To: design team
Subject: kick-off, adult-size soccer humanoid robot

Two university teams want a walking humanoid for the adult class of robot soccer, which takes robots from 1.3 to 1.8 m tall. They write their own software, repair the robot in the pits and play about 20 minutes at a stretch. We expect to build two a year.

What it must do:
- Walk on a flat indoor pitch at 0.15 m/s or more, and kick. The structure must stand a 200 N blow against the toe.
- Spread each leg 30° outward and turn it 40° outward.
- Aim its camera 100° to either side and 60° down, to find a ball at its feet.
- Swing its arms for balance. They carry nothing.
- Weigh no more than 16 kg. A handler walks behind and catches it when it falls, with up to 250 N upward. It need not get up by itself, and it may go limp without power.
- Stop all its motors from one button that the handler can reach, while the computer runs on.

What it must take:
- The teams' 14.8 V, 5 Ah packs, 138 x 46 x 35 mm, changed without tools. Plan on an average draw of 220 W.
- Their computer, 210 x 85 x 32 mm, for 9 to 36 V.

It works indoors, dry, at room temperature, with some carpet dust.

This is a middle-priced product: the teams will pay for good bought parts, but not for tooling that two robots a year can't repay.

We are a small maker of research robots. We and our usual suppliers can print, cast, weld, mould, turn, mill, cut gears, heat-treat, form sheet and tube, cut composites, plate, paint and make circuit boards.

## Design

**What one leg has to carry**

I aim at 12 kg, but a budget by link comes to 13.7 kg: trunk 5, head and neck 0.3, arms 0.8, legs with their yokes 7.6. I size everything for 13.7 kg.

The robot walks with its links nearly upright, leaning 9° ± 5°. Steps of 0.1 m, two a second, give 0.2 m/s. On one leg, all but the ankle and foot rests on the shank: 12.65 kg x 9.81 x 0.28 m x sin 14° = 8.4 Nm. The hip's roll axis holds the other leg and the trunk: (3.8 kg x 0.188 m + 6.1 kg x 0.094 m) x 9.81 = 12.6 Nm.

The kick is the structural case. It acts 14 mm above the floor, and the leg's upper pivots stand at 680 mm: 200 N x 0.666 m = 133 Nm.

**Legs that keep the sole level**

A leg with separate pitch motors at hip, knee and ankle would have to hold that 133 Nm at the hip by motor torque. Two 10 Nm servos give 20 Nm. So thigh and shank are parallelograms, each of two ladders 60 mm apart. The moment becomes push and pull: 133 / 0.06 = 2.2 kN in a ladder, 1.1 kN at each pivot. The sole stays parallel to the pelvis without an ankle pitch motor. The price is that the robot can't pitch its trunk or its foot.

That leaves five axes a leg, three an arm and two in the neck: 18 axes, worked by 26 bus servos.

The ladders are 280 mm between pivots, milled from 4 x 1¼ inch 6061 channel. Separate bars would need bolted rungs; the channel brings two rails and their web in one piece, without tooling. At the narrowest slotted section a rail keeps about 27 mm², so 1.1 kN gives 41 MPa of direct stress. The strip behind the slots, nearer the load's line, sees about 55; 6061-T6 yields at 240.

**Four servos in the knee**

All four pitch servos sit in the knee, two to each side cheek. They are 40 mm wide, hence the 42 mm between thigh and shank pivots. The cheeks stand 80.48 mm apart, which leaves 0.48 mm between the servos' backs.

Two 10 Nm servos work each linkage. Peak torque is ample: 20 Nm against 8.4. I take a fifth of stall as lasting, so 4 Nm, and I estimate the walking average at 4 Nm too. A 3:1 gear stage would cure that, but cut 300°/s to 100°/s, add weight and fill the knee. Without one there is no thermal reserve, so the drive stays open: before release the knee needs stronger servos or a milder gear stage.

A servo's shaft shouldn't take the kick. Each horn wears a stainless collar that runs in a polymer bush in the cheek: 1,100 N / (30 x 3.2 mm) = 11 MPa, where the bush allows 80. Every other ladder pivot is a flanged bush on an 8 mm steel pin.

A limp leg folds until one ladder's rails rest on the other's round ends. That happens at 60 x cos θ = 15 + 6.5 mm, so at 69°, past the controller's 65°.

**Gears for the hip's roll**

Here a direct pair fails: it lasts at 4 Nm, and walking averages about 9 by estimate. Two servos face each other on one 18-tooth pinion, which rolls on a 54-tooth wheel. With an eighth lost, that gives 20 x 3 x 7/8 = 52 Nm at stall and 10.5 Nm lasting, at 100°/s. I limit it to 35 Nm, which puts 35 / 0.03375 / cos 20° = 1.1 kN on the teeth. Each hub has its own bearing for half of that, 0.55 kN against a rating of 0.95.

The wheel is a 14-tooth sector, since the joint turns only 60° between stops. Both gears are hardened steel. The block's two bulkheads shield the mesh, but leave a 10.5 mm slot. ISO 13857 asks 100 mm of depth behind that, and here it is under 30, so the slot needs a cover.

**Ankle, yaw, arms and neck**

- Ankle roll is direct. Standing on the sole's outer edge asks 130 N x 0.0895 m = 11.6 Nm of the pair's 20. Its walking average, against 4 Nm lasting, isn't worked out yet.
- Yaw is one 10 Nm servo. A kick on the toe's middle, 19 mm off the axis, asks 3.8 Nm; at the toe's outer end it asks 13 Nm and turns the servo back.
- An outstretched arm asks 0.4 kg x 9.81 x 0.24 m = 0.9 Nm; the 6 Nm servos last at 1.2.
- The head asks about 0.3 kg x 9.81 x 0.135 m = 0.4 Nm; the 2.5 Nm servos last at 0.5.

**Hanging a leg from a thin pelvis**

The yaw shaft runs in two 30 x 47 x 9 bearings, 56 mm apart. The toe is 765 mm below the lower one: 200 x 765 / 56 = 2.7 kN above and 2.9 kN below, against 4.5 kN at rest. Half that span would ask 5.7 kN and fail. The bearings' housing sits in two pelvis plates, which take the couple in their own planes, so they are only 3 to 3.4 mm thick.

The yoke under the shaft turns inside the trunk, with 4.7 mm between its corners and the chest plate. That clearance sets the trunk's depth.

**A trunk that opens**

A folded or printed shell would hide the electronics. I use four square tubes between pelvis and shoulder plates, braced by phenolic laminate plates in front and behind. The back plate carries the computer, controller and power boards, so they come off together. The handle stands on the shoulder beam, next to its rear flange. A 250 N catch bends the beam by 125 N x 0.107 m = 13.4 Nm; the rear flange and the web beside it then see about 120 MPa at the nut holes, by estimate, and 5052-H32 yields at 193.

**Making two a year**

- Plates with bosses, seats or edge threads are milled from 6061.
- Flat and bent brackets are laser-cut from 5052.
- Shafts, hubs, collars and pins are turned.
- Laminate is routed, covers and battery tray are printed in PETG.
- Dowels place the plates that must share an axis; the ankle and yaw servos are placed by countersunk or close-fitting screws.

**Power and leads**

Each pack feeds its own side. Six leg servos stall at 6 x 6.3 = 38 A, so one feed with a 40 A fuse goes down the ladder's inner rail to a hub board on the knee. Ankle leads loop outside the ladders, which close like scissors. The stop button opens the relays of both sides; the computer is fed ahead of them. Each kind of job on a board has its own keyed plug.

**Putting it together**

Pelvis and yaw shafts come first, then the yokes from below. Each leg is built on the bench from knee, ladders, blocks and foot, and hangs on two pins in its yoke. Trunk frame, neck and arms follow, then the back plate, packs and harness. The chest plate closes it. With its three pins and its horn screws out, a ladder slides sideways off its horn, so the knee can be opened in the pits.

**Check against the brief**

- Height: met, 1.42 m as it stands.
- Mass: 13.7 kg by budget, under 16; to be weighed.
- Walking: 0.2 m/s planned; to be tested, since thigh and shank have no thermal reserve; their drive must be settled first.
- Kick: the foot reaches 2 x 0.28 m x 5.2/s = 2.9 m/s unloaded; to be tried with a ball.
- Leg spread: met, 35°.
- Leg turn: the joint gives 45°, but with the feet side by side the heel meets the other foot at about 30°. So 40° is met only once the leg is spread by a few degrees. Unless the teams agree to that, the soles' inner heel corners must be cut back.
- Camera: met, 120° to each side and 75° down.
- Arms: met, they swing 120° to front and rear.
- Carpet dust: to be tested.
- Toe blow: with the leg nearly straight, rails, bushes and yaw bearings hold on paper; pins, yoke and pelvis plates still lack their sums; to be tested, also with the leg bent, where the ladders lie closer together. The linkages do not hold their pose: they would need 200 x 0.28 = 56 Nm and have 20, so the blow turns them back. Whether their gears and the yaw servo's survive must be calculated; if not, they need slipping clutches.
- Catch of 250 N: holds on paper; to be proof-loaded.
- Running time: met by budget, 2 x 74 Wh / 220 W = 40 minutes.
- Stop button: met on paper, by two relays on each power board; to be tested.
- Packs without tools: met, by a strap and two plugs behind.
- Computer: met; it takes the pack's voltage directly.
- Cost: not costed; bought parts and machining must be priced before release.

Known weak spots: a crouch can be held only for seconds, the joints are unsealed, there are no brakes, and the closing ladders can pinch a hand. So legs that are safe to handle are a need that is missed. Before release, each thigh and shank must get guards that keep fingers out from between its ladders, however far the leg folds; they add mass and may cost some of the crouch. Their shape has to be worked out: the gap between the rails' straight edges shrinks from 47 mm on a straight leg to 12 mm at 65°, and a rigid plate on one ladder that spans the 47 mm would meet the other's web at about 47°. The guards must also close the webs' windows, and clear the knee, the blocks and the leads. The model doesn't have these guards yet.

design.py (build123d, millimetres) builds the pieces and their assembly, and ends with product, the parts list, where each made piece names the folder of its shop programs. Its other words: bodies: what moves as one, the first standing still; joins: how the copies of a body hold; joints: a tree, each at 0 in the pose drawn; loops: pins that close a linkage; couples: gears, screws, belts and cables; cables: drawn only; order: each copy with the way it comes from, and how far; show: about six seconds of the product at work; yearly: how many are made in a year; spec: the ratings, loads, sizes and flows of such a product; drives: what moves each axis; tools: tool points with their payload; balances: it walks, flies, swims or balances. Part 1 of 4:

FILE: design.py
import math
from collections import defaultdict
from dataclasses import dataclass

from build123d import *


# ---------------------------------------------------------------- stock and threads
SHEET, PLATE_3, PLATE_4, PLATE_5, PLATE_6, PLATE_8, PLATE_10 = 1.9, 3.04, 3.42, 4.76, 6.35, 7.94, 9.53
THIN_CARBON, CARBON, THICK_CARBON = 1.5, 2, 3
CORNER = 3.5  # inside radius of milled windows
EDGE_BREAK = 0.3  # milled on the open edges of pieces that are too long or too limp for the tumbler
LEAD_IN, REAMER_STOCK, DRILL_POINT = 0.4, 0.2, 0.3  # the point's length is in diameters
SEAT_PRESS, DOWEL_FIT = 0.01, 0.02  # bearing seats are M7, each with a flange or shoulder; dowel holes are so much under or over
PITCH = {2: 0.4, 2.5: 0.45, 3: 0.5, 4: 0.7, 5: 0.8}
CLEARANCE, CLOSE = {2: 2.4, 2.5: 2.9, 3: 3.4, 4: 4.5, 5: 5.5}, 0.1  # a screw that places a servo has only the close play
SUNK_HEAD = 2.24  # ISO 10642 head, in screw diameters
COUNTERBORE = {2.5: (5.5, 1.6), 4: (8, 2.4)}  # for ISO 7380 heads
DOWEL_D, KNEE_DOWEL_D, DOWEL_L, DOWEL_PROUD, DOWEL_SLOT_L = 3, 2, 8, 3, 4.5


# ---------------------------------------------------------------- bought servos
@dataclass(frozen=True)
class Servo:
    """Origin on the output axis in the case's front face; the horn stands on +z and the case hangs toward -y."""
    width: float
    top: float
    bottom: float
    thick: float
    horn_h: float
    horn_d: float
    circle: float  # the horn's eight tapped holes
    pilot: float
    screw: float
    column: float  # the case's tapped holes
    rows: tuple
    idler: bool

    def horn_holes(self, count):
        return ring(self.circle, count, 45)

    def case_holes(self, *rows):
        return [(x, y) for y in rows or self.rows[-2:] for x in (-self.column, self.column)]


LARGE = Servo(40, 13, 52, 40, 6, 28, 22, 12, 2.5, 17, (4, -18, -40), False)
MEDIUM = Servo(40, 13, 48, 36, 5, 28, 22, 10, 2.5, 17, (4, -18, -40), True)
SMALL = Servo(36, 11.5, 39.5, 31, 5, 22, 16, 8, 2, 15, (-15, -32), True)
PILOT_H, PILOT_PLAY, CASE_THREAD = 1.2, 0.05, 6
SOCKET_X, SOCKET_FROM_BACK, SOCKET_DEPTH = 8, 9, 6  # two keyed bus sockets in each case's foot
LAMP_D, LAMP_FROM_FRONT = 8, 14


# ---------------------------------------------------------------- keyed connectors
@dataclass(frozen=True)
class Connector:
    """The plug's section, length and key chamfer; its socket's height; how deep the plug goes in."""
    width: float
    thick: float
    length: float
    key: float
    height: float
    depth: float = SOCKET_DEPTH
    grip: float = 1


POLES, POLE_PITCH = {"Two-pole": 2, "Three-pole": 3, "Bus": 4, "Five-pole": 5, "Eight-pole": 8}, 3  # on a board, each job has a plug of its own
CONNECTORS = {**{kind: Connector(poles * POLE_PITCH + 0.5, 4.5, 10, 1.2, 10) for kind, poles in POLES.items()},
              "Power": Connector(13.5, 6.2, 15, 2, 16),  # XT60
              "Pack": Connector(19, 8.2, 28, 2.5, 20, 10, 2),  # XT90, its socket lying on the board
              "USB": Connector(12, 4.5, 36, 0.8, 0, 11.5, 4)}  # USB type A
SOCKET_WALL, SOCKET_GRIP, PACK_PIN_REACH = 1, 0.04, 4.6
POWER_PINS = {"Power": (4.5, 7.2), "Pack": (3.8, 10.9)}  # hole and pitch
PACK_D, FEED_D, BUS_D, DATA_D, ROPE_D = 4.5, 3.5, 3.5, 3, 10

# ---------------------------------------------------------------- pivots: PTFE-lined flanged bushes on piloted pins
BUSH_BORE, BUSH_SEAT, BUSH_L, BUSH_FLANGE_D, BUSH_FLANGE, BUSH_PRESS = 8, 10, 5.5, 15, 1, 0.04  # ISO 3547; each bears 7 kN, and a kick asks 1.1
PIN_D, PIN_JOURNAL, PIN_HEAD_D, PIN_HEAD_H, PIN_KEY, PIN_KEY_DEPTH, PIN_KEY_DRILL, PIN_HOLLOW = 7.97, 12, 12, 3, 4, 2.5, 3.9, 11.5
PIN_THREAD, LONG_THREAD, SHORT_THREAD, PIN_RELIEF_D, PIN_RELIEF = 5, 9, 6.3, 3.8, 1.6
BOSS_D, BOSS_GAP, END_PLAY = 14, 0.5, 0.1
PIN_INSIDE = PIN_JOURNAL - BUSH_FLANGE - END_PLAY  # from a link's outer face to the pin's shoulder

# ---------------------------------------------------------------- ladders, from 4 x 1.25 x 3/16 inch channel
LINK = 280
LINK_GAP = 60  # front pivot to rear pivot
LADDER_W, CHANNEL_H, RAIL_T = 101.6, 31.75, PLATE_5
RAIL_IN = LADDER_W / 2 - RAIL_T
HORN_SEAT, HORN_SEAT_CUT = 0.2, (20, 44)  # milled into the driven rail's inner face; it leaves 0.48 between the backs of the knee's servos
HORN_FACE = RAIL_IN + HORN_SEAT
RAIL_FRONT, RAIL_BACK, RAIL_TIP_R, RAIL_TAPER = 15, 6.5, 10.5, 50  # the rails' side outline
RAIL_SLOTS, RAIL_SLOT_W, RAIL_SLOT_Y = ((22, 53), (74, 118), (132, 183), (197, 258)), 14, -3.5
RAIL_TIE_AT, RAIL_TIE_HOLE, RAIL_BUNDLE, RAIL_TIE_TAIL = (67, 125, 190), 4, 7.8, 6  # the first tie lies beyond the spot where a folded leg's rails meet
WEB_T, WEB_CORNER, RUNG_PITCH, WINDOW_W, WINDOWS = 2, 5, 49, 68, 3
FRONT_WEB, REAR_WEB = (125.5, 10), (LINK / 2, 7)  # from the knee's pivot to the middle window, and the rungs' width

# ---------------------------------------------------------------- knee
KNEE_PIVOTS = 42
KNEE_IN = HORN_FACE - LARGE.horn_h
KNEE_OUT = KNEE_IN + PLATE_3
KNEE_H, KNEE_DEPTH = 95, 88
LID_Z = 43.7
LID_SCREW_X, CHEEK_BOSS, CHEEK_NOSE = 25, 10, 20
HORN_BUSH_BORE, HORN_BUSH_SEAT, HORN_BUSH_L, HORN_BUSH_FLANGE_D = 30, 32, 4, 37  # flanged polymer bush, good for 80 MPa; a kick asks 11
COLLAR_D, COLLAR_BORE, COLLAR_FLANGE_D, COLLAR_L = HORN_BUSH_BORE - 0.03, LARGE.horn_d + 0.03, 31.5, LARGE.horn_h - 0.5
COLLAR_FLANGE = HORN_FACE - KNEE_OUT - BUSH_FLANGE - END_PLAY
COLLAR_NECK_D, COLLAR_NECK = 2 * RAIL_FRONT - 0.3, HORN_SEAT + BOSS_GAP  # inside the round end of its rail
HUB_BOARD, HUB_BOARD_X, HUB_BOARD_HOLES = (44, 76), -15, (36, 68)
GUARD, GUARD_WALL, GUARD_BEVEL, GUARD_LUG, GUARD_SCREW_X = (79, 81, 46), 2, 9, (28, 3.5), 10  # the cover over the hub board
GUARD_MOUTH, GUARD_NOTCH, GUARD_VENT, GUARD_VENT_PITCH = 11.5, (5, 35), (4, 28), 8  # all too narrow for a finger
HUB_SOCKETS = {"feed": ("Power", 0, 2), "data": ("Two-pole", 0, 12),
               **{(row, side): ("Bus", side * 9.5, y) for row, y in (("thigh", 26), ("ankle", -8), ("shank", -21.5)) for side in (-1, 1)}}
BOARD_T, BOARD_LIFT, STANDOFF_L = 1.6, 4.5, 6
CLINCH_HOLE, CLINCH_D, CLINCH_H = 4.2, 6.3, 1.5  # M3 self-clinching nut; the M2.5 standoff takes the same hole

# ---------------------------------------------------------------- hip and ankle block, with the roll axis as origin
BLOCK_W, BLOCK_TOP, BLOCK_BOTTOM, BLOCK_GABLE, BLOCK_RIDGE = 65, 13, -61, 27, 24
BLOCK_IN = BLOCK_W / 2 - PLATE_6
BLOCK_EYE, BLOCK_EYE_Z, BLOCK_SCREW_Z, BLOCK_DOWEL_Z = 24, -40, (-0.5, -55), (9, -34)
END_POCKETS, POCKET_FLOOR, END_BOSS, SIDE_WAIST, SIDE_BAY = (((0, -20), (46, 19)), ((0, 15), (24, 14))), 2, 4.5, 16, 37
PITCH_DROP = 30  # roll axis to the ladders' pivots
SIDE_BOSS = RAIL_IN - BOSS_GAP - BLOCK_W / 2
HEX, HEX_PLAY, HUB_T, HUB_HEX_L, HUB_BORE, HUB_RECESS = 10, 0.06, 4, 5, 6, 1.4
HEX_DRILL, HEX_CORNER, SLIT, PINCH_AT, PINCH_SEAT, PINCH_HEAD = 9.8, 0.8, 1, 7.25, 4, 5  # the pinion's hexagon has round corners, and is slit and clamped
MODULE, PINION_TEETH, WHEEL_TEETH, SECTOR_TEETH, BACKLASH = 1.25, 18, 54, 14, 0.06  # the wheel is a sector
ROLL_RANGE = (-15, 35)  # inward, outward
PINION_W, WHEEL_W, HUB_GAP = 10, 8, 10.5  # the pinion's end room takes up the scatter of both servos' lengths
WHEEL_BORE, WHEEL_HUB_R, WHEEL_WAIST, WHEEL_CIRCLE, WHEEL_RECESS, WHEEL_WEB, WHEEL_CORNER = 8, 17.5, 10, 27, 56, 4, 0.8
WHEEL_DOWEL_D, WHEEL_DOWEL_L, WHEEL_DOWEL_ANGLES = 4, 10, (0, 190)  # one dowel is out of line, so that the sector fits one way only
PINION_BEARING_BORE, PINION_BEARING_OD, PINION_BEARING_W = 30, 37, 4  # bearing 6706
HUB_D = PINION_BEARING_BORE - 0.01
BULKHEAD_TOP, BULKHEAD_BORE, BULKHEAD_RIM, BULKHEAD_SCREW_Z, BULKHEAD_DOWEL_Z = -23, 35, 21, (-29.5, -57), (-36, -52)
SECTOR_RELIEF, SIDE_WINDOW_Z, SIDE_WINDOW = 3, -48, (9, 14)  # in the hip block's sides
GEAR_CENTRES = MODULE * (PINION_TEETH + WHEEL_TEETH) / 2
ROLL_SERVO_Y = HUB_GAP / 2 + HUB_T + LARGE.horn_h
BLOCK_END_Y = ROLL_SERVO_Y + LARGE.thick
BLOCK_L = 2 * (BLOCK_END_Y + PLATE_6)

# ---------------------------------------------------------------- yokes
TAB_H, TAB_W, TAB_TIP, TAB_TIP_W, TAB_SCREW_X, TAB_DOWEL_X = 52, 60, 17, 42, 20, 12.5
TAB_WINDOW, TAB_WINDOW_X, TAB_WINDOW_Z = (17, 16), 12, 27
TAB_POCKETS = (((-15, 2), (10, 26)), ((15, 2), (10, 26)), ((0, 43.5), (16, 11)))  # in the inner face
TAB_Y = BLOCK_L / 2 + END_BOSS + BOSS_GAP  # inner face
YOKE_THREAD = 11
HANGER_R, HANGER_W, HANGER_SCREW_X, HANGER_DOWEL_X = 17.5, 49, (6.5, 20.5), 13.5
STOP_OVERRUN, STOP_LAND = 5, (17, 25)  # the hanger's ears land on a bulkhead's top so many degrees past the roll's range, and so far from its middle
LEVER_W, LEVER_R, LEVER_SCREW_X, LEVER_SCREW_Z, LEVER_LAP, ROOT_BEVEL = 44, 15, 16, 31, 12, 1
ROOT_T = 2 * (ROLL_SERVO_Y - LARGE.horn_h - SHEET)
BRIDGE_L, BRIDGE_WINDOW, BRIDGE_WINDOW_Y, SHAFT_SCREWS, SHAFT_DOWEL_Y = 150, (36, 28), 48, (22, 35), 20
RIB, RIB_H = (5, 128), 12  # under both edges of the bridge

# ---------------------------------------------------------------- feet; x runs outward from the ankle
FOOT_W, FOOT_L, FOOT_OUT = 155, 260, 12
FOOT_FRAME_X, FOOT_FRAME_HEEL, FOOT_FRAME_TOE = (-42, 76), 100, -124
FOOT_FRAME_WINDOWS = (((52, -5), (34, 126)), ((30, -94), (60, 30)), ((-26.5, -87), (19, 16)), ((-3, -35), (62, 50)), ((-3, 35), (62, 50)), ((17, 85.5), (86, 14)))
FOOT_PLATE_WINDOWS = [(centre, (w - 4, h - 4)) for centre, (w, h) in FOOT_FRAME_WINDOWS[3:5]]  # under the ankle block
FOOT_FRAME_SCREWS = [(x, y) for x in (-33, 67) for y in (-104, 90)]
TOE_W, TOE_H, TOE_T, TOE_OUT, TOE_SCREWS, TOE_PITCH, TOE_SCREW_Z = 96, 18, 5, 19, 7, 12.7, 9.5
PAD, PAD_T = (40, 56), 2
ANKLE_Z = PAD_T + THICK_CARBON + PLATE_3 + TAB_H

# ---------------------------------------------------------------- pelvis; the trunk's origin lies between the hip roll axes
HIP_X = 94
YAW_BORE, YAW_OD, YAW_W, YAW_SPAN = 30, 47, 9, 56  # two bearings 6906, each rated 4.5 to 5 kN at rest; a 200 N kick asks 2.95 and 2.75
YAW_SEAT, YAW_JOURNAL = YAW_OD - SEAT_PRESS, YAW_BORE - 0.01
SHAFT_Z, PELVIS_Z = TAB_H + PLATE_6, 65
SHAFT_FLANGE_D, SHAFT_FLANGE_T, SHAFT_SHOULDER, SHAFT_BORE, SHAFT_WEB = 48, 5.5, 33, 27, 3.5
CIRCLIP_GROOVE_D, CIRCLIP_GROOVE, CIRCLIP_T = 28.6, 1.6, 1.5  # DIN 471
HOUSING_D, HOUSING_BORE, HOUSING_FLANGE_D, HOUSING_FLANGE_T, HOUSING_CIRCLE = 51, 45, 65, 5, 59
HOUSING_WAIST, HOUSING_HEAD_H, HOUSING_RAMP = 48, 12, 4
SHAFT_TOP = PELVIS_Z + YAW_SPAN + YAW_W + SHAFT_WEB
YAW_SERVO_Z = SHAFT_TOP + LARGE.horn_h
MOUNT, MOUNT_Y, MOUNT_LEG, MOUNT_WINDOW = (50, 29), 29.5, 11, (18, 19)  # lifts the yaw servo over the upper bearing
DECK_Z = YAW_SERVO_Z - PLATE_3 - MOUNT_LEG  # the upper plate's top face, level with that bearing
HOUSING_H = YAW_SPAN + YAW_W + LEAD_IN
BAR_Z = PELVIS_Z + PLATE_4
BAR_H = DECK_Z - PLATE_3 - BAR_Z
TONGUE_W = 10  # on the lower plate, behind the chest plate's lower edge
BAR_SCREW_Y, BAR_CORNER, PILLAR_D, PILLAR_AT, PILLAR_THREAD = 40, 20, 9.525, (120, 104), 10  # the pillars are 3/8 inch bar
BAR_BAY = ((-54, -12), (-27, -12), (34, 21), (-34, 21), (-34, 12), (-54, 12))  # about the bar's middle
IMU, IMU_Y, IMU_SCREWS = (36, 26, 12), -24, 26

# ---------------------------------------------------------------- trunk
CHEST_BOTTOM, CHEST_KINK, CHEST_TOP, CHEST_BOTTOM_W, CHEST_TAPER = 50, 360, 475, 300, 6
CHEST_NOTCH_X, CHEST_NOTCH, SPARE_HOLE_X, SPARE_HOLE_Z = 33, (9, 3), (41, 100), 99
TRUNK_Y, BACK_BOTTOM = 84, 115  # inner faces of the chest and back plates, 5 clear of the turning yokes; the back plate's lower edge
EYE, SMALL_EYE, EYE_Z, EYE_PITCH = 50, 35, 125, 70
EYES = ((0, 70), (0, 124), (0, 70), (0, 70, 140), (0, 124))  # by row, from the bottom
SMALL_EYES = ((124,), (), (130,), (), ())
STRAP_SLOTS, STRAP_SLOT_X, STRAP_SLOT = (191, 385), 47, (40, 2.4)
CHEST_SCREW_Z = (130, 190, 250, 310)
POST, POST_WALL, POST_Z = 15.875, 1.2, (68, 364)  # 5/8 inch square tube
POST_IN = TRUNK_Y - POST
RIVET_NUT_D, RIVET_NUT_HEAD, RIVET_NUT_THREAD = 5, 6, (3, 7.5)  # M3, countersunk
PELVIS_BOLT_Z, SHOULDER_BOLT_Z, BOLT_ACCESS = (79, 95), (338, 354), 6.5
SHOULDER_Z, SHOULDER_PLATE_BOTTOM, SHOULDER_FLOOR, BEAM_SCREW_Y = 445, 328, 3, 45
BEAM_FLANGE, BACK_SCREW_X, BACK_SCREW_Z, SLING_AT, SLING_HOLE = 17, (26, 78), 464, (90, TRUNK_Y - 20), 14
GROMMET_D, GROMMET_LIP, KNOT_D, KNOT_L, KNOT_AT, SHORT_TAIL_AT, ROPE_END = 18, 3, 26, 28, (192, 66, 254), (-191, 66, 266), (342, 90, 372)
HANDLE_L, HANDLE_H, HANDLE_D, HANDLE_Y, HANDLE_RAKE = 132, 68, 20, TRUNK_Y - 16, 25  # it opens 112 x 48 for a hand, and leans away from the neck
BUMPER, BUMPER_T, BUMPER_X, BUMPER_LAYERS = (82, 50), 20, 127, 2
COMB_X, COMB_TEETH, COMB_PITCH, COMB_Z, COMB_T = 16, 9, 14, 467.5, 3
NECK_BASE_T, NECK_BASE_W, NECK_BASE_SCREWS = 10, 130, (100, 10 - TRUNK_Y)
BATTERY, BATTERY_Y, PACK_LEAD_AT = (46, 138, 35), 3, (68, 20)  # the leads leave its side, near the rear end
TRAY_WALL, TRAY_FLOOR, TRAY_H, TRAY_Y, TRAY_SCREW_X, TRAY_SCREW_Y = 2, 3, 25, (-72, 62), 30, (-50, 26)
STRAP_W, STRAP_T, STRAP_Y = 20, 1.5, 50  # just inside the back plate's notch
CUSHION, CUSHION_T, LIP_W, LIP_H = (90, 16), 2, 60, 4
PACK_NOTCH, PLUG_WINDOW, PLUG_WINDOW_Z = (112, 61), (56, 46), 183
LEAD_TIE_X, LEAD_TIE_Z, LEAD_TIE = (62, 88), 140, (2.5, 1)
COMPUTER, COMPUTER_AT, COMPUTER_SCREWS = (210, 85, 32), (-42, 378), (150, 65)
CONTROLLER, CONTROLLER_AT, CONTROLLER_SCREWS = (90, 52, 22), (0, 207), (76, 38)
POWER_BOARD, POWER_BOARD_AT, POWER_BOARD_HOLES = (96, 120), (100, 268), [(x, y) for x in (-43, 43) for y in (-50, 11, 55)]  # one for each side
POWER_SOCKETS = {"pack": ("Pack", 0, -40), "leg": ("Power", -28, 14), "leg data": ("Two-pole", -30, 28), "computer": ("Three-pole", -30, 40),
                 "buttons": ("Five-pole", -22, 54), "controller": ("Eight-pole", 14, 54),
                 **{name: ("Bus", x, y) for y, row in ((17, ("yaw", "rear hip")), (30, ("front hip", "neck")), (43, ("shoulder", "arm"))) for x, name in zip((2, 26), row)}}
MAIN_FUSE_AT, MAIN_FUSE_PEG = (15.5, -28), 2.4  # both holders for ISO 8820-3 blade fuses
RELAY, RELAY_AT = (28, 28, 25), (29, -8)  # two on each power board, which the stop button opens
BUTTON_THREAD, BUTTON_HOLE, STOP_AT, SWITCH_AT = 22, 22.3, (0, 439), (-60, 439)  # IEC 60947-5-1 panel buttons

# ---------------------------------------------------------------- arms
SHOULDER_X, UPPER_ARM, FOREARM = 262, 192, 288
BRACKET_W, BRACKET_EYE, BRACKET_EYE_AT = 43, 13, (10, 18)
SHOULDER_TIE_LEAD, SHOULDER_TIE_TAIL, SHOULDER_TIE_LEAN = 29, 45, 45  # the lead's height over the pitch axis; the tail's length and angle
TRUSS_W, TRUSS_WINDOW_W, TRUSS_BAY, TRUSS_STRUT, TRUSS_STRUTS = 29, 21, (20, 88), 2.6, 3
TRUSS_Y = MEDIUM.thick / 2 + MEDIUM.horn_h
TIE_W, TIE_SCREW_X, TIE_EYE, WASHER_D = 26, 8, 12, 29
ELBOW_LEG, ELBOW_SPAN, ELBOW_BEND, BLADE_W = (11, 22.5), (14, 46), 55, 30
BLADE_SCREWS, BLADE_SCREW_AT, BLADE_TOP = (29, 41), 16, 22

# ---------------------------------------------------------------- neck and head
PAN_SERVO_Z = CHEST_TOP + NECK_BASE_T + SMALL.thick
TILT_RISE, CRADLE_Y = 25, (-13, 12, 38)
NECK_SPACER, NECK_SPACER_BORE, NECK_L, NECK_W, NECK_FLANGE = 6.5, 4, 106, 24, 14
NECK_X = SMALL.thick / 2 + SMALL.horn_h + NECK_SPACER
HEAD_W, HEAD_CRADLE_DEPTH, HEAD_CRADLE_H, HEAD_SCREWS = 128, 26, 28, (76, 12)
COVER_X, COVER_H, COVER_DEPTH, COVER_WALL, COVER_BOSS = (18, 61), 56, 46, 2, 11
CAMERA, CAMERA_SCREWS, LENS_Z = (35.6, 44, 54), 20, 30

# ---------------------------------------------------------------- the stance; side -1 is the robot's right, +1 its left
SIDES = {-1: "right", 1: "left"}
TRUNK_ROLL, RIGHT_KNEE, ARM_OUT = 3.3, 9, 3
LEG_LEAN, ELBOW_OUT = {-1: -0.5, 1: -1.5}, {-1: 4, 1: 14}

X, Y, Z = Vector(1, 0, 0), Vector(0, 1, 0), Vector(0, 0, 1)
ABOVE, BELOW = (Align.CENTER, Align.CENTER, Align.MIN), (Align.CENTER, Align.CENTER, Align.MAX)


def ring(d, count, start=0):
    return [(d / 2 * math.cos(a), d / 2 * math.sin(a)) for a in (math.radians(start + 360 * k / count) for k in range(count))]


def corners(w, h, at=(0, 0)):
    return [(at[0] + i * w / 2, at[1] + j * h / 2) for j in (-1, 1) for i in (-1, 1)]


def both_sides(xs, y):
    return [(x, y) for x in sorted({side * x for x in xs for side in SIDES})]


def on(z, points):
    return [(x, y, z) for x, y in points]


def chest_x(z):
    """Half the chest's width along its taper."""
    return CHEST_BOTTOM_W / 2 + (z - CHEST_BOTTOM) * math.tan(math.radians(CHEST_TAPER))


def post_x(z):
    return chest_x(z) - POST / 2


def along_post(z):
    return (z - CHEST_BOTTOM) / math.cos(math.radians(CHEST_TAPER))


BAR_X = post_x(sum(PELVIS_BOLT_Z) / 2)
SHOULDER_PLATE_X = post_x(sum(SHOULDER_BOLT_Z) / 2)
SHOULDER_OUT = SHOULDER_PLATE_X + PLATE_8 / 2
SHOULDER_HORN_X = SHOULDER_OUT - SHOULDER_FLOOR + MEDIUM.horn_h


# ================================================================ features that many pieces share
@dataclass(frozen=True)
class Holes:
    """Like holes: their mouths, the way they go in and their finished size. Threads are plain, at the major diameter."""
    what: str
    points: list
    way: Vector
    d: float
    depth: float
    kind: str = "drilled"  # or "reamed", "tapped", "slotted"; or with a flat floor "bored", "counterbored"
    sink: float = 0  # diameter of the countersink or lead-in
    blind: bool = False

    @property
    def core(self):
        return self.d - PITCH[self.d]

    @property
    def core_depth(self):
        return self.depth + 3 * PITCH[self.d]


def clear(what, size, points, depth, way=-Z, sunk=False):
    return Holes(what, points, way, CLEARANCE[size], depth, sink=SUNK_HEAD * size * sunk)


def tapped(what, size, points, depth, way=-Z, blind=False):
    return Holes(what, points, way, size, depth, "tapped", blind=blind)


def reamed(what, d, points, depth, way=-Z):
    return Holes(what, points, way, d, depth, "reamed", sink=d + 2 * LEAD_IN)


def close(what, size, points, depth, way=-Z):
    return Holes(what, points, way, size + CLOSE, depth)


def bored(what, d, points, depth, way=-Z):
    return Holes(what, points, way, d, depth, "bored", sink=d + 2 * LEAD_IN)


def below(mouths):
    """The points on the floors of flat-bottomed holes."""
    return [tuple(Vector(point) + mouths.way * mouths.depth) for point in mouths.points]


def counterbored(what, size, points, depth):
    """The recesses for button heads, and the holes under them."""
    heads = Holes(f"heads of the {what}", points, -Z, *COUNTERBORE[size], "counterbored")
    return heads, clear(what, size, below(heads), depth - heads.depth)


def pin_holes(points, pilot, depth):
    """A pivot pin's pilot bore, on whose floor its shoulder stops, and the thread under it."""
    seats = bored("pins' pilots", BUSH_BORE, points, pilot)
    return seats, tapped("pins", PIN_THREAD, below(seats), depth - pilot)


def dowel_seats(points, way, d=DOWEL_D):
    return Holes("dowels", points, way, d - DOWEL_FIT, DOWEL_L - DOWEL_PROUD + 1, "reamed", d + LEAD_IN, blind=True)


def dowel_holes(points, depth, d=DOWEL_D):
    return Holes("dowels", points, -Z, d + DOWEL_FIT, depth, "reamed")


def bosses(points, z, height):
    """Raises pivot bosses from the face at z."""
    with BuildSketch(Plane.XY.offset(z)) as feet, Locations(*points):
        Circle(BOSS_D / 2)
    extrude(feet.sketch, height)


def drill(*sets):
    """Cuts holes into the piece that is being built."""
    for holes in sets:
        with Locations(*[Plane(point, z_dir=-holes.way) for point in holes.points]):
            Cylinder(holes.d / 2, holes.depth, align=BELOW, mode=Mode.SUBTRACT)
            if holes.blind and holes.kind == "tapped":
                Cylinder(holes.core / 2, holes.core_depth, align=BELOW, mode=Mode.SUBTRACT)
            if holes.blind and holes.kind == "reamed":
                with Locations((0, 0, -holes.depth)):
                    Cone(0, (holes.d - REAMER_STOCK) / 2, DRILL_POINT * (holes.d - REAMER_STOCK), align=BELOW, mode=Mode.SUBTRACT)
            if holes.sink:
                Cone(holes.d / 2, holes.sink / 2, (holes.sink - holes.d) / 2, align=BELOW, mode=Mode.SUBTRACT)


def windows(*cutouts, radius=CORNER):
    """Cuts rounded windows, each a centre and a size, into the sketch that is being drawn."""
    for centre, size in cutouts:
        with Locations(centre):
            RectangleRounded(*size, radius, mode=Mode.SUBTRACT)


def pockets(cutouts, depth):
    """Mills pockets, each a centre and a size, into the underside of the piece that is being built."""
    with BuildSketch() as floors:
        for centre, size in cutouts:
            with Locations(centre):
                RectangleRounded(*size, CORNER)
    extrude(floors.sketch, depth, mode=Mode.SUBTRACT)


def outline(*points, mode=Mode.ADD):
    """A polygon, whichever way round its corners are given."""
    area = sum(a[0] * b[1] - a[1] * b[0] for a, b in zip(points, points[1:] + points[:1]))
    return Polygon(*(points if area > 0 else points[::-1]), align=None, mode=mode)


def mirrored(*points):
    """The corners of a symmetric outline, from those of its right half."""
    return [*points, *[(-x, y) for x, y in reversed(points)]]


def turned(*points):
    """Revolves a half section, given as (diameter, z), about z."""
    with BuildSketch(Plane.XZ) as section:
        outline(*[(d / 2, z) for d, z in points])
    revolve(section.sketch, Axis.Z)


def hexagon(across_flats, z0, z1):
    """Broaches a hexagon between two heights."""
    with BuildSketch(Plane.XY.offset(z0)) as key:
        RegularPolygon(across_flats / 2, 6, major_radius=False)
    extrude(key.sketch, z1 - z0, mode=Mode.SUBTRACT)


def flange_plane(at, out, t, angle=90):
    """Where a flange lies beyond a bend of radius t: x along the bend, y away from it, z into the metal."""
    inward = Z * math.cos(math.radians(angle)) - out * math.sin(math.radians(angle))
    return Plane(Vector(at) + (Z - inward) * 2 * t, x_dir=out.cross(Z), z_dir=inward)


def bend_up(at, out, width, t, angle=90):
    """Adds a bend of radius t at the edge of a sheet that lies on z = 0, and gives the plane of its flange."""
    with BuildSketch(Plane(Vector(at) + Z * t / 2, x_dir=out.cross(Z), z_dir=out)) as edge:
        Rectangle(width, t)
    revolve(edge.sketch, Axis(Vector(at) + Z * 2 * t, out.cross(Z)), angle)
    return flange_plane(at, out, t, angle)


def flange(plane, width, length, t, radius=3):
    with BuildSketch(plane) as leg:
        Rectangle(width, length, align=(Align.CENTER, Align.MIN))
        fillet(leg.vertices().group_by(Axis.Y)[-1], radius)
    extrude(leg.sketch, t)


def gear_face(teeth):
    """Involute teeth of 20 degrees, the first on +x."""
    pitch_r = MODULE * teeth / 2
    base_r, tip_r, root_r = pitch_r * math.cos(math.radians(20)), pitch_r + MODULE, pitch_r - 1.25 * MODULE

    def involute(r):
        pressure = math.acos(min(base_r / r, 1))
        return math.tan(pressure) - pressure

    def flank(r, tooth, side):
        half = (math.pi * MODULE - 2 * BACKLASH) / (4 * pitch_r) + involute(pitch_r) - involute(r)
        angle = 2 * math.pi * tooth / teeth + side * half
        return r * math.cos(angle), r * math.sin(angle)

    radii = (root_r, pitch_r - MODULE / 2, pitch_r + MODULE / 4, tip_r)
    with BuildSketch() as face:
        with BuildLine():
            for tooth in range(teeth):
                Spline(*[flank(r, tooth, -1) for r in radii])
                RadiusArc(flank(tip_r, tooth, -1), flank(tip_r, tooth, 1), -tip_r)
                Spline(*[flank(r, tooth, 1) for r in reversed(radii)])
                RadiusArc(flank(root_r, tooth, 1), flank(root_r, tooth + 1, -1), -root_r)
        make_face()
    return face.sketch


# ================================================================ ladders: origin on the knee's pivot, z along the link, web toward -y
def on_rail(side, points):
    return [(side * LADDER_W / 2, y, z) for y, z in points]


def ladder_holes(hand):
    """hand is the side whose rail bolts to the servo's horn."""
    return {
        "horn": clear("horn screws", LARGE.screw, on_rail(hand, LARGE.horn_holes(8)), RAIL_T, -hand * X),
        "pilot": reamed("horn pilot", LARGE.pilot, on_rail(hand, [(0, 0)]), RAIL_T, -hand * X),
        "horn rail seat": reamed("bush seat", BUSH_SEAT, on_rail(hand, [(0, LINK)]), RAIL_T, -hand * X),
        "idler rail seats": reamed("bush seats", BUSH_SEAT, on_rail(-hand, [(0, 0), (0, LINK)]), RAIL_T, hand * X),
        "ties": Holes("cable ties", on_rail(-hand, [(RAIL_SLOT_Y, z) for z in RAIL_TIE_AT]), hand * X, RAIL_TIE_HOLE, RAIL_T),
    }


def ladder(middle, rung, mirror_it):
    with BuildPart() as part:
        with BuildSketch(Plane.YZ) as rail:
            outline((-RAIL_FRONT, 0), (RAIL_BACK, 0), (RAIL_BACK, LINK), (-RAIL_TIP_R, LINK), (-RAIL_FRONT, LINK - RAIL_TAPER))
            Circle(RAIL_FRONT)
            with Locations((0, LINK)):
                Circle(RAIL_TIP_R)
            fillet(rail.vertices().filter_by_position(Axis.X, RAIL_BACK - 0.1, RAIL_BACK + 0.1), 8)
            for low, high in RAIL_SLOTS:
                with Locations((RAIL_SLOT_Y, (low + high) / 2)):
                    SlotOverall(high - low, RAIL_SLOT_W, rotation=90, mode=Mode.SUBTRACT)
        extrude(amount=LADDER_W / 2, both=True)
        with Locations((0, WEB_T - RAIL_FRONT, LINK / 2)):
            Box(2 * RAIL_IN, CHANNEL_H, 2 * LINK, align=(Align.CENTER, Align.MIN, Align.CENTER), mode=Mode.SUBTRACT)
        with BuildSketch(Plane.XZ):
            with Locations(*[(0, middle + end * (WINDOWS * RUNG_PITCH + rung + LINK) / 2) for end in SIDES]):
                RectangleRounded(2 * RAIL_IN, LINK, WEB_CORNER)
            with Locations((0, middle)), GridLocations(0, RUNG_PITCH, 1, WINDOWS):
                RectangleRounded(WINDOW_W, RUNG_PITCH - rung, CORNER)
            with Locations((HORN_FACE, 0)):
                RectangleRounded(*HORN_SEAT_CUT, WEB_CORNER, align=(Align.MAX, Align.CENTER))
        extrude(amount=CHANNEL_H, both=True, mode=Mode.SUBTRACT)
        drill(*ladder_holes(1).values())
        if mirror_it:
            mirror(about=Plane.YZ, mode=Mode.REPLACE)
    return part.part


def make_front_ladder_a():
    return ladder(*FRONT_WEB, mirror_it=False)


def make_front_ladder_b():
    return ladder(*FRONT_WEB, mirror_it=True)


def make_rear_ladder_a():
    return ladder(*REAR_WEB, mirror_it=False)


def make_rear_ladder_b():
    return ladder(*REAR_WEB, mirror_it=True)


# ================================================================ pivot pins: z = 0 under the head
def pin_section(thread_length):
    shoulder, tip = -PIN_JOURNAL, -PIN_JOURNAL - thread_length
    return [(0, tip), (PIN_THREAD - 1.2, tip), (PIN_THREAD, tip + 0.6), (PIN_THREAD, shoulder - PIN_RELIEF), (PIN_RELIEF_D, shoulder - PIN_RELIEF), (PIN_RELIEF_D, shoulder),
            (PIN_D - 0.6, shoulder), (PIN_D, shoulder + 0.3), (PIN_D, 0), (PIN_HEAD_D, 0), (PIN_HEAD_D, PIN_HEAD_H - LEAD_IN), (PIN_HEAD_D - 2 * LEAD_IN, PIN_HEAD_H), (0, PIN_HEAD_H)]


def pivot_pin(thread_length):
    with BuildPart() as part:
        turned(*pin_section(thread_length))
        with Locations((0, 0, PIN_HEAD_H)):
            Hole(PIN_KEY_DRILL / 2, PIN_HOLLOW)
        hexagon(PIN_KEY, PIN_HEAD_H - PIN_KEY_DEPTH, PIN_HEAD_H)
    return part.part


def make_long_pin():
    """For the ladders."""
    return pivot_pin(LONG_THREAD)


def make_short_pin():
    """For the roll axes, where a servo lies behind the wall."""
    return pivot_pin(SHORT_THREAD)


BOARD_SPACER_D, BOARD_SPACER_BORE = 5, 2.7


def make_board_spacer():
    with BuildPart() as part:
        Cylinder(BOARD_SPACER_D / 2, BOARD_LIFT, align=ABOVE)
        chamfer(part.edges().filter_by(GeomType.CIRCLE).sort_by(Axis.Z)[-1], LEAD_IN)
        Hole(BOARD_SPACER_BORE / 2)
    return part.part


# ================================================================ knee. A cheek's horn end is at -x and its outer face on top
KNEE_LEVELS = (-KNEE_PIVOTS / 2, KNEE_PIVOTS / 2)
CHEEK_PIVOTS = [(LINK_GAP / 2, z) for z in KNEE_LEVELS]
CHEEK_SEATS = bored("horn bushes", HORN_BUSH_SEAT, on(PLATE_3, [(-LINK_GAP / 2, z) for z in KNEE_LEVELS]), PLATE_3 + 0.5)
CHEEK_SERVO = clear("servo screws", LARGE.screw, on(PLATE_3, [(-LINK_GAP / 2 - y, z + x) for z in KNEE_LEVELS for x, y in LARGE.case_holes()]), PLATE_3)
CHEEK_LID = clear("lid screws", 2.5, on(PLATE_3, corners(2 * LID_SCREW_X, 2 * LID_Z)), PLATE_3)
CHEEK_DOWELS = dowel_holes(on(PLATE_3, [(0, end * LID_Z) for end in SIDES]), PLATE_3, KNEE_DOWEL_D)
CHEEK_PINS = pin_holes(on(PLATE_3, CHEEK_PIVOTS), KNEE_OUT + PIN_INSIDE - LADDER_W / 2, PLATE_3 + CHEEK_BOSS)


def make_knee_cheek():
    """The nose holds a bush round each horn. The servos float in clearance holes, so that the bushes alone place the horns and carry the leg.
    The bosses stand inward, so that a ladder whose pin is out can slide sideways off its horn."""
    nose = -LINK_GAP / 2 - CHEEK_NOSE
    with BuildPart() as part:
        with BuildSketch() as plate:
            outline(*[(x, y) for y, x in mirrored((KNEE_PIVOTS / 2 + 8, nose), (KNEE_H / 2, -KNEE_DEPTH / 2), (KNEE_H / 2, KNEE_DEPTH / 2))])
            fillet(plate.vertices(), 1.5)
            windows(*[((6, z), (26, 22)) for z in KNEE_LEVELS])
        extrude(amount=PLATE_3)
        bosses(CHEEK_PIVOTS, 0, -CHEEK_BOSS)
        drill(CHEEK_SEATS, CHEEK_SERVO, CHEEK_LID, CHEEK_DOWELS, *CHEEK_PINS)
    return part.part


COLLAR_EDGE = 0.3
COLLAR_OUTSIDE = [(COLLAR_D - 2 * COLLAR_EDGE, 0), (COLLAR_D, COLLAR_EDGE), (COLLAR_D, COLLAR_L - COLLAR_FLANGE), (COLLAR_FLANGE_D, COLLAR_L - COLLAR_FLANGE)]
COLLAR_STEP = [(COLLAR_FLANGE_D, COLLAR_L - COLLAR_NECK), (COLLAR_NECK_D, COLLAR_L - COLLAR_NECK), (COLLAR_NECK_D, COLLAR_L)]
COLLAR_INSIDE = [(COLLAR_BORE + 2 * COLLAR_EDGE, 0), (COLLAR_BORE, COLLAR_EDGE), (COLLAR_BORE, COLLAR_L)]


def make_horn_collar():
    """The journal of a driven rail. It is set on the horn's rim with retaining compound and runs in the cheek's bush; its flange lies between bush and rail.
    A limp leg folds until the front rails rest on the rear rails' round ends, at 69 degrees; the step keeps the flange out of that stop."""
    with BuildPart() as part:
        turned(*COLLAR_OUTSIDE, *COLLAR_STEP, *reversed(COLLAR_INSIDE))
    return part.part


LID_TAPS = [*[tapped("cheek screws", 2.5, [(side * KNEE_IN, y, PLATE_5 / 2) for y in (-LID_SCREW_X, LID_SCREW_X)], 6, -side * X, blind=True) for side in SIDES],
            *[tapped("face screws", 2.5, [(x, end * KNEE_DEPTH / 2, PLATE_5 / 2) for x in (-LID_SCREW_X, LID_SCREW_X)], 6, -end * Y, blind=True) for end in SIDES],
            tapped("cover screws", 2.5, on(PLATE_5 / 2, both_sides([GUARD_SCREW_X], KNEE_DEPTH / 2)), 6, -Y, blind=True)]
LID_DOWELS = [dowel_seats([(side * KNEE_IN, 0, PLATE_5 / 2)], -side * X, KNEE_DOWEL_D) for side in SIDES]


def make_knee_lid():
    with BuildPart() as part:
        with BuildSketch():
            Rectangle(2 * KNEE_IN, KNEE_DEPTH)
            windows(((0, 0), (61, 69)), radius=6)
        extrude(amount=PLATE_5)
        drill(*LID_TAPS, *LID_DOWELS)
    return part.part


FACE_SCREWS = clear("lid screws", 2.5, on(SHEET, corners(2 * LID_SCREW_X, 2 * LID_Z)), SHEET)
HUB_STANDOFFS = Holes("hub board standoffs", on(SHEET, corners(*HUB_BOARD_HOLES, (HUB_BOARD_X, 0))), -Z, CLINCH_HOLE, SHEET)
GUARD_SCREW_AT = corners(2 * GUARD_SCREW_X, 2 * LID_Z)
BACK_GUARD = clear("cover screws", 2.5, on(SHEET, GUARD_SCREW_AT), SHEET)
GUARD_SCREWS = clear("cover screws", 2.5, on(GUARD_LUG[1], GUARD_SCREW_AT), GUARD_LUG[1])
FACE_W = KNEE_OUT + KNEE_IN - 0.2  # over one cheek's edge, and up to the other's nose


def make_knee_face():
    """+x is the leg's outer side, where the two servo lamps show; the wide bay shows the inner servos' plugs."""
    with BuildPart() as part:
        with BuildSketch():
            with Locations((FACE_W / 2 - KNEE_OUT, 0)):
                RectangleRounded(FACE_W, KNEE_H, 2)
            windows(((-16, 0), (46, 80)), radius=5)
            windows(((24.25, -21), (26.5, 38)), ((24.25, 18.5), (26.5, 33)), ((24.25, 38.7), (26.5, 2.6)), radius=1)
        extrude(amount=SHEET)
        drill(FACE_SCREWS)
    return part.part


def make_knee_back():
    with BuildPart() as part:
        with BuildSketch():
            with Locations((KNEE_OUT - FACE_W / 2, 0)):
                RectangleRounded(FACE_W, KNEE_H, 2)
            windows(((22.5, 0), (29, 76)), ((HUB_BOARD_X, 0), (26, 58)), radius=5)
        extrude(amount=SHEET)
        drill(FACE_SCREWS, BACK_GUARD, HUB_STANDOFFS)
    return part.part


def guard_body(inset):
    """Bevelled above and below, where the rear ladders' webs pass in a deep crouch."""
    width, height, depth = GUARD
    with BuildPart() as body:
        Box(width - 2 * inset, height - 2 * inset, depth - inset, align=ABOVE)
        chamfer(body.edges().filter_by(Axis.X).group_by(Axis.Z)[-1], GUARD_BEVEL - inset / 2)
    return body.part


GUARD_NOTCH_X = HUB_BOARD_X + HUB_SOCKETS["thigh", -1][1]


def make_knee_cover():
    """Shuts in the hub board, its plugs and the leads' bends. A falling knee lands on it, and its rim passes the blow to the knee's frame.
    The leg's leads enter by the mouth in its inner side, at -x, and the inner servos' by the notches; the vents lie beside the board, not over it."""
    width, height, depth = GUARD
    with BuildPart() as part:
        add(guard_body(0))
        with BuildSketch():
            RectangleRounded(GUARD_LUG[0], KNEE_H, 3)
        extrude(amount=GUARD_LUG[1])
        add(guard_body(GUARD_WALL), mode=Mode.SUBTRACT)
        with Locations((-width / 2, 0)):
            Box(2 * GUARD_WALL, GUARD_MOUTH, depth - GUARD_WALL, align=ABOVE, mode=Mode.SUBTRACT)
        with Locations((GUARD_NOTCH_X, 0)):
            Box(GUARD_NOTCH[0], height, GUARD_NOTCH[1], align=ABOVE, mode=Mode.SUBTRACT)
        with BuildSketch(Plane.YZ.offset(width / 2)), Locations((0, depth / 2 - 2)), GridLocations(GUARD_VENT_PITCH, 0, 9, 1):
            SlotOverall(GUARD_VENT[1], GUARD_VENT[0], rotation=90)
        extrude(amount=-GUARD_WALL, mode=Mode.SUBTRACT)
        with BuildSketch(Plane.XZ), Locations((width / 2 - 2 * GUARD_VENT_PITCH, depth / 2 - 2)), GridLocations(GUARD_VENT_PITCH, 0, 3, 1):
            SlotOverall(GUARD_VENT[1], GUARD_VENT[0], rotation=90)
        extrude(amount=height / 2, both=True, mode=Mode.SUBTRACT)
        drill(GUARD_SCREWS)
    return part.part


def circuit_board(size, holes, sockets, pegs=()):
    with BuildPart() as part:
        with BuildSketch():
            Rectangle(*size)
            with Locations(*holes):
                Circle(BOARD_SPACER_BORE / 2, mode=Mode.SUBTRACT)
            for peg in pegs:
                with Locations(peg):
                    Circle(MAIN_FUSE_PEG / 2, mode=Mode.SUBTRACT)
            for kind, x, y in sockets.values():
                if kind in POWER_PINS:
                    hole, pitch = POWER_PINS[kind]
                    with Locations((x, y)), GridLocations(pitch, 0, 2, 1):
                        Circle(hole / 2, mode=Mode.SUBTRACT)
        extrude(amount=BOARD_T)
    return part.part


def make_knee_hub_board():
    return circuit_board(HUB_BOARD, corners(*HUB_BOARD_HOLES), HUB_SOCKETS)


def make_power_board():
    return circuit_board(POWER_BOARD, POWER_BOARD_HOLES, POWER_SOCKETS, both_sides(MAIN_FUSE_AT[:1], MAIN_FUSE_AT[1]))


# ================================================================ hip and ankle block: y is the height above the roll axis, the outer face on top
END_SERVO_AT = LARGE.case_holes(LARGE.rows[0], LARGE.rows[2])
ANKLE_END_SERVO = clear("servo screws", LARGE.screw, on(PLATE_6, END_SERVO_AT), PLATE_6, sunk=True)
HIP_END_SERVO = counterbored("servo screws", LARGE.screw, on(PLATE_6, [(x, -GEAR_CENTRES - y) for x, y in END_SERVO_AT]), PLATE_6)
END_PIN = pin_holes([(0, 0, PLATE_6 + END_BOSS)], PIN_INSIDE - PLATE_6 - BOSS_GAP, PLATE_6 + END_BOSS)


def edge_taps(heights, t):
    return [tapped("side screws", 3, [(side * BLOCK_IN, z, t / 2) for z in heights], 7, -side * X, blind=True) for side in SIDES]


def edge_dowels(heights, t):
    return [dowel_seats([(side * BLOCK_IN, z, t / 2) for z in heights], -side * X) for side in SIDES]


END_TAPS, END_DOWELS = edge_taps(BLOCK_SCREW_Z, PLATE_6), edge_dowels(BLOCK_DOWEL_Z, PLATE_6)


def block_end(*servo_holes):
    with BuildPart() as part:
        with BuildSketch():
            outline(*mirrored((BLOCK_IN, BLOCK_BOTTOM), (BLOCK_IN, BLOCK_TOP + 3), (BLOCK_RIDGE / 2, BLOCK_GABLE)))
            with Locations((0, BLOCK_EYE_Z)):
                Circle(BLOCK_EYE / 2, mode=Mode.SUBTRACT)
        extrude(amount=PLATE_6)
        bosses([(0, 0)], PLATE_6, END_BOSS)
        pockets(END_POCKETS, PLATE_6 - POCKET_FLOOR)
        drill(*servo_holes, *END_PIN, *END_TAPS, *END_DOWELS)
    return part.part


def make_hip_block_end():
    """Its servo floats in clearance holes, so that the pinion's bearings alone place the horn."""
    return block_end(*HIP_END_SERVO)


def make_ankle_block_end():
    """Countersunk screws centre its servo on the roll pin."""
    return block_end(ANKLE_END_SERVO)


END_MIDDLE, BULKHEAD_MIDDLE = (BLOCK_L - PLATE_6) / 2, (HUB_GAP + PLATE_10) / 2
SIDE_PIVOTS = both_sides([LINK_GAP / 2], -PITCH_DROP)
SIDE_PINS = pin_holes(on(PLATE_6 + SIDE_BOSS, SIDE_PIVOTS), PIN_INSIDE - RAIL_T - BOSS_GAP, PLATE_6 + SIDE_BOSS)


def side_holes(what, middle, screw_heights, dowel_heights):
    """The screws and dowels of two walls that stand between the sides."""
    screw_at, dowel_at = (on(PLATE_6, [at for z in heights for at in both_sides([middle], z)]) for heights in (screw_heights, dowel_heights))
    return clear(f"{what} screws", 3, screw_at, PLATE_6), dowel_holes(dowel_at, PLATE_6)


SIDE_ENDS = side_holes("end", END_MIDDLE, BLOCK_SCREW_Z, BLOCK_DOWEL_Z)
SIDE_BULKHEADS = side_holes("bulkhead", BULKHEAD_MIDDLE, BULKHEAD_SCREW_Z, BULKHEAD_DOWEL_Z)

def block_side(bulkheads):
    with BuildSketch() as bay:
        outline((SIDE_BAY, -PITCH_DROP), (BLOCK_END_Y, -PITCH_DROP - 23), (BLOCK_END_Y, -PITCH_DROP + 24))
        fillet(bay.vertices(), CORNER)
        mirror(about=Plane.YZ)
    low, high = -PITCH_DROP - SIDE_WAIST / 2, -PITCH_DROP + SIDE_WAIST / 2
    lobe, dip = ([(HUB_GAP / 2 + PLATE_10, BLOCK_BOTTOM)], [(HUB_GAP / 2, high - SECTOR_RELIEF)]) if bulkheads else ([], [])
    with BuildPart() as part:
        with BuildSketch() as plate:
            outline(*mirrored(*lobe, (LINK_GAP / 2, low), (BLOCK_END_Y - 2, BLOCK_BOTTOM), (BLOCK_L / 2, BLOCK_BOTTOM), (BLOCK_L / 2, BLOCK_TOP),
                              (BLOCK_END_Y - 1, BLOCK_TOP), (BLOCK_END_Y - 3, -2), (LINK_GAP / 2, high), *dip))
            fillet(plate.vertices().filter_by_position(Axis.Y, BLOCK_BOTTOM + 1, 0), 10)
            add(bay.sketch, mode=Mode.SUBTRACT)
            if bulkheads:
                windows(((0, SIDE_WINDOW_Z), SIDE_WINDOW))
        extrude(amount=PLATE_6)
        bosses(SIDE_PIVOTS, PLATE_6, SIDE_BOSS)
        drill(*SIDE_ENDS, *SIDE_PINS, *bulkheads)
    return part.part


def make_hip_block_side():
    """Its lobe holds both bulkheads, and its waist dips where the sector passes over it."""
    return block_side(SIDE_BULKHEADS)


def make_ankle_block_side():
    return block_side(())


BULKHEAD_SEAT = bored("bearing seat", PINION_BEARING_OD - SEAT_PRESS, [(0, -GEAR_CENTRES, PLATE_10)], PINION_BEARING_W)
BULKHEAD_TAPS, BULKHEAD_DOWELS = edge_taps(BULKHEAD_SCREW_Z, PLATE_10), edge_dowels(BULKHEAD_DOWEL_Z, PLATE_10)


def make_hip_bulkhead():
    """Its bearing, on top, takes the tooth force off the servo. The slot between two bulkheads is too narrow for a finger."""
    with BuildPart() as part:
        with BuildSketch():
            outline(*mirrored((BULKHEAD_RIM / 2, -GEAR_CENTRES - BULKHEAD_RIM), (BLOCK_IN, BLOCK_BOTTOM), (BLOCK_IN, BULKHEAD_TOP)))
            with Locations((0, -GEAR_CENTRES)):
                Circle(BULKHEAD_BORE / 2, mode=Mode.SUBTRACT)
        extrude(amount=PLATE_10)
        drill(BULKHEAD_SEAT, *BULKHEAD_TAPS, *BULKHEAD_DOWELS)
    return part.part


HUB_BOSS = 11.1  # takes the corners off the hexagon
HUB_SCREWS = clear("horn screws", LARGE.screw, on(HUB_T, LARGE.horn_holes(4)), HUB_T, sunk=True)
HUB_OUTSIDE = [(HUB_D, 0), (HUB_D, HUB_T - LEAD_IN), (HUB_D - 2 * LEAD_IN, HUB_T), (HUB_BOSS, HUB_T), (HUB_BOSS, HUB_T + HUB_HEX_L - 1), (HUB_BOSS - 2, HUB_T + HUB_HEX_L)]
HUB_INSIDE = [(HUB_BORE, HUB_RECESS), (LARGE.pilot, HUB_RECESS), (LARGE.pilot, LEAD_IN), (LARGE.pilot + 2 * LEAD_IN, 0)]


def make_horn_hub():
    """Sits on a hip servo's horn. Its flange runs in the bulkhead's bearing, and the pinion is clamped on its hexagon."""
    with BuildPart() as part:
        turned(*HUB_INSIDE, *HUB_OUTSIDE, (HUB_BORE, HUB_T + HUB_HEX_L))
        with BuildSketch(Plane.XY.offset(HUB_T)):
            Circle(HUB_BOSS)
            RegularPolygon((HEX - HEX_PLAY) / 2, 6, major_radius=False, mode=Mode.SUBTRACT)
        extrude(amount=HUB_HEX_L, mode=Mode.SUBTRACT)
        drill(HUB_SCREWS)
    return part.part


def pinion_bore():
    with BuildSketch() as bore:
        RegularPolygon(HEX / 2, 6, major_radius=False)
        fillet(bore.vertices(), HEX_CORNER)
    return bore.sketch


PINION_R = MODULE * (PINION_TEETH + 2) / 2
PINCH_RECESS = Holes("head of the pinch screw", [(PINION_R, -PINCH_AT, PINION_W / 2)], -X, PINCH_HEAD, PINION_R - PINCH_SEAT, "counterbored")
PINCH_SCREW = clear("pinch screw", 2.5, below(PINCH_RECESS), PINCH_SEAT, -X)
PINCH_REACH = math.sqrt(PINION_R ** 2 - PINCH_AT ** 2) + 1
PINCH_TAP = tapped("pinch screw", 2.5, [(-PINCH_REACH, -PINCH_AT, PINION_W / 2)], PINCH_REACH, X)


def make_roll_pinion():
    """It turns 75 degrees each way from +y, so the teeth toward -y never mesh: there a screw draws the slit shut on both hubs."""
    with BuildPart() as part:
        extrude(gear_face(PINION_TEETH), PINION_W)
        extrude(pinion_bore(), PINION_W, mode=Mode.SUBTRACT)
        Box(SLIT, PINION_R, PINION_W, align=(Align.CENTER, Align.MAX, Align.MIN), mode=Mode.SUBTRACT)
        drill(PINCH_RECESS, PINCH_SCREW, PINCH_TAP)
    return part.part


WHEEL_SCREW_AT = [point for k, point in enumerate(ring(WHEEL_CIRCLE, 6)) if k % 3]
WHEEL_DOWEL_AT = [ring(WHEEL_CIRCLE, 1, angle)[0] for angle in WHEEL_DOWEL_ANGLES]
WHEEL_TAPS = tapped("hanger screws", 4, on(WHEEL_W, WHEEL_SCREW_AT), WHEEL_WEB)
WHEEL_DOWELS = reamed("dowels", WHEEL_DOWEL_D - DOWEL_FIT, on(WHEEL_W, WHEEL_DOWEL_AT), WHEEL_WEB)
WHEEL_R = MODULE * (WHEEL_TEETH + 2) / 2


def sector_outline():
    """The hub, and toward -y a fan that ends in the middle of a tooth gap on both sides."""
    half, reach = math.radians(180 * SECTOR_TEETH / WHEEL_TEETH), WHEEL_R + 1
    x, y = reach * math.sin(half), -reach * math.cos(half)
    with BuildSketch() as blank:
        with BuildLine():
            Polyline((x, y), (0, 0), (-x, y))
            ThreePointArc((-x, y), (0, -reach), (x, y))
        make_face()
        Circle(WHEEL_HUB_R)
        fillet([corner for corner in blank.vertices() if y + 1 < corner.Y < -1], WHEEL_WAIST)
    return blank.sketch


def make_roll_wheel():
    """A sector, with every tooth hardened, and greased. At the joint's peak the roots see 340 MPa and the flanks 1450; on one leg 120 and 860."""
    with BuildPart() as part:
        extrude(gear_face(WHEEL_TEETH) & sector_outline(), WHEEL_W)
        Cylinder(WHEEL_RECESS / 2, WHEEL_W - WHEEL_WEB, align=ABOVE, mode=Mode.SUBTRACT)
        floor = part.faces().filter_by(Axis.Z).sort_by(Axis.Z)[1]
        fillet(floor.edges().filter_by(GeomType.CIRCLE).sort_by(SortBy.RADIUS)[-1], WHEEL_CORNER)
        Hole(WHEEL_BORE / 2)
        drill(WHEEL_TAPS, WHEEL_DOWELS)
    return part.part


# ================================================================ yokes: origin on the roll axis, y toward the bridge or the foot
def root_taps(xs, t):
    return tapped("root screws", 4, on(t / 2, both_sides(xs, TAB_H)), YOKE_THREAD, -Y, blind=True)


def root_dowels(x):
    return dowel_seats(on(PLATE_6 / 2, both_sides([x], TAB_H)), -Y)


TAB_SEAT = reamed("bush seat", BUSH_SEAT, [(0, 0, PLATE_6)], PLATE_6)
TAB_TAPS, TAB_DOWELS = root_taps([TAB_SCREW_X], PLATE_6), root_dowels(TAB_DOWEL_X)


def make_yoke_tab():
    with BuildPart() as part:
        with BuildSketch() as plate:
            outline(*mirrored((TAB_TIP_W / 2, -TAB_TIP), (TAB_W / 2, TAB_H)))
            fillet(plate.vertices().group_by(Axis.Y)[0], 3)
            windows(*[((side * TAB_WINDOW_X, TAB_WINDOW_Z), TAB_WINDOW) for side in SIDES])
        extrude(amount=PLATE_6)
        pockets(TAB_POCKETS, PLATE_6 - POCKET_FLOOR)
        drill(TAB_SEAT, TAB_TAPS, TAB_DOWELS)
    return part.part


HANGER_PILOT = reamed("jig's pin", WHEEL_BORE, [(0, 0, PLATE_6)], PLATE_6)
HANGER_WHEEL_DOWELS = dowel_holes(on(PLATE_6, WHEEL_DOWEL_AT), PLATE_6, WHEEL_DOWEL_D)
HANGER_SCREWS = clear("wheel screws", 4, on(PLATE_6, WHEEL_SCREW_AT), PLATE_6)
HANGER_TAPS, HANGER_DOWELS = root_taps(HANGER_SCREW_X, PLATE_6), root_dowels(HANGER_DOWEL_X)


def make_wheel_hanger():
    """+x is outward. Its two ears are the roll's end stops: without power they keep the pinion on the sector, and the pinch screw out of the mesh."""
    near, far = STOP_LAND
    with BuildPart() as part:
        with BuildSketch() as plate:
            outline(*mirrored((HANGER_R, 0), (HANGER_W / 2, TAB_H - YOKE_THREAD - 4), (HANGER_W / 2, TAB_H)))
            Circle(HANGER_R)
            for side, end in zip(SIDES, ROLL_RANGE):
                with Locations(Rot(0, 0, end + side * STOP_OVERRUN)):
                    outline((0, 0), (side * near, BULKHEAD_TOP), (side * far, BULKHEAD_TOP), (side * far, HANGER_R))
            fillet(plate.vertices().sort_by_distance((0, 0, 0))[:4], CORNER)
            windows(((0, 27), (22, 17)), radius=5)
        extrude(amount=PLATE_6)
        drill(HANGER_PILOT, HANGER_WHEEL_DOWELS, HANGER_SCREWS, HANGER_TAPS, HANGER_DOWELS)
    return part.part


LEVER_SCREW_AT, ROOT_NOSE = both_sides([LEVER_SCREW_X], LEVER_SCREW_Z), LEVER_SCREW_Z - LEVER_LAP / 2
LEVER_PILOT = Holes("horn pilot", [(0, 0, SHEET)], -Z, LARGE.pilot, SHEET, "reamed")
LEVER_HORN = clear("horn screws", LARGE.screw, on(SHEET, LARGE.horn_holes(8)), SHEET)
LEVER_SCREWS = clear("root screws", 4, on(SHEET, LEVER_SCREW_AT), SHEET)


def make_ankle_lever():
    """Bolted to its horn, and clamped to the root once the foot hangs on its pins. It is stiff about the roll axis and gives along it."""
    with BuildPart() as part:
        with BuildSketch() as plate:
            outline(*mirrored((LEVER_R, 0), (LEVER_W / 2, ROOT_NOSE), (LEVER_W / 2, ROOT_NOSE + LEVER_LAP)))
            fillet(plate.vertices().group_by(Axis.Y)[-1], 4)
            Circle(LEVER_R)
        extrude(amount=SHEET)
        drill(LEVER_PILOT, LEVER_HORN, LEVER_SCREWS)
    return part.part


ROOT_LEVERS, ROOT_TAPS = tapped("lever screws", 4, on(ROOT_T, LEVER_SCREW_AT), ROOT_T), root_taps([LEVER_SCREW_X], ROOT_T)
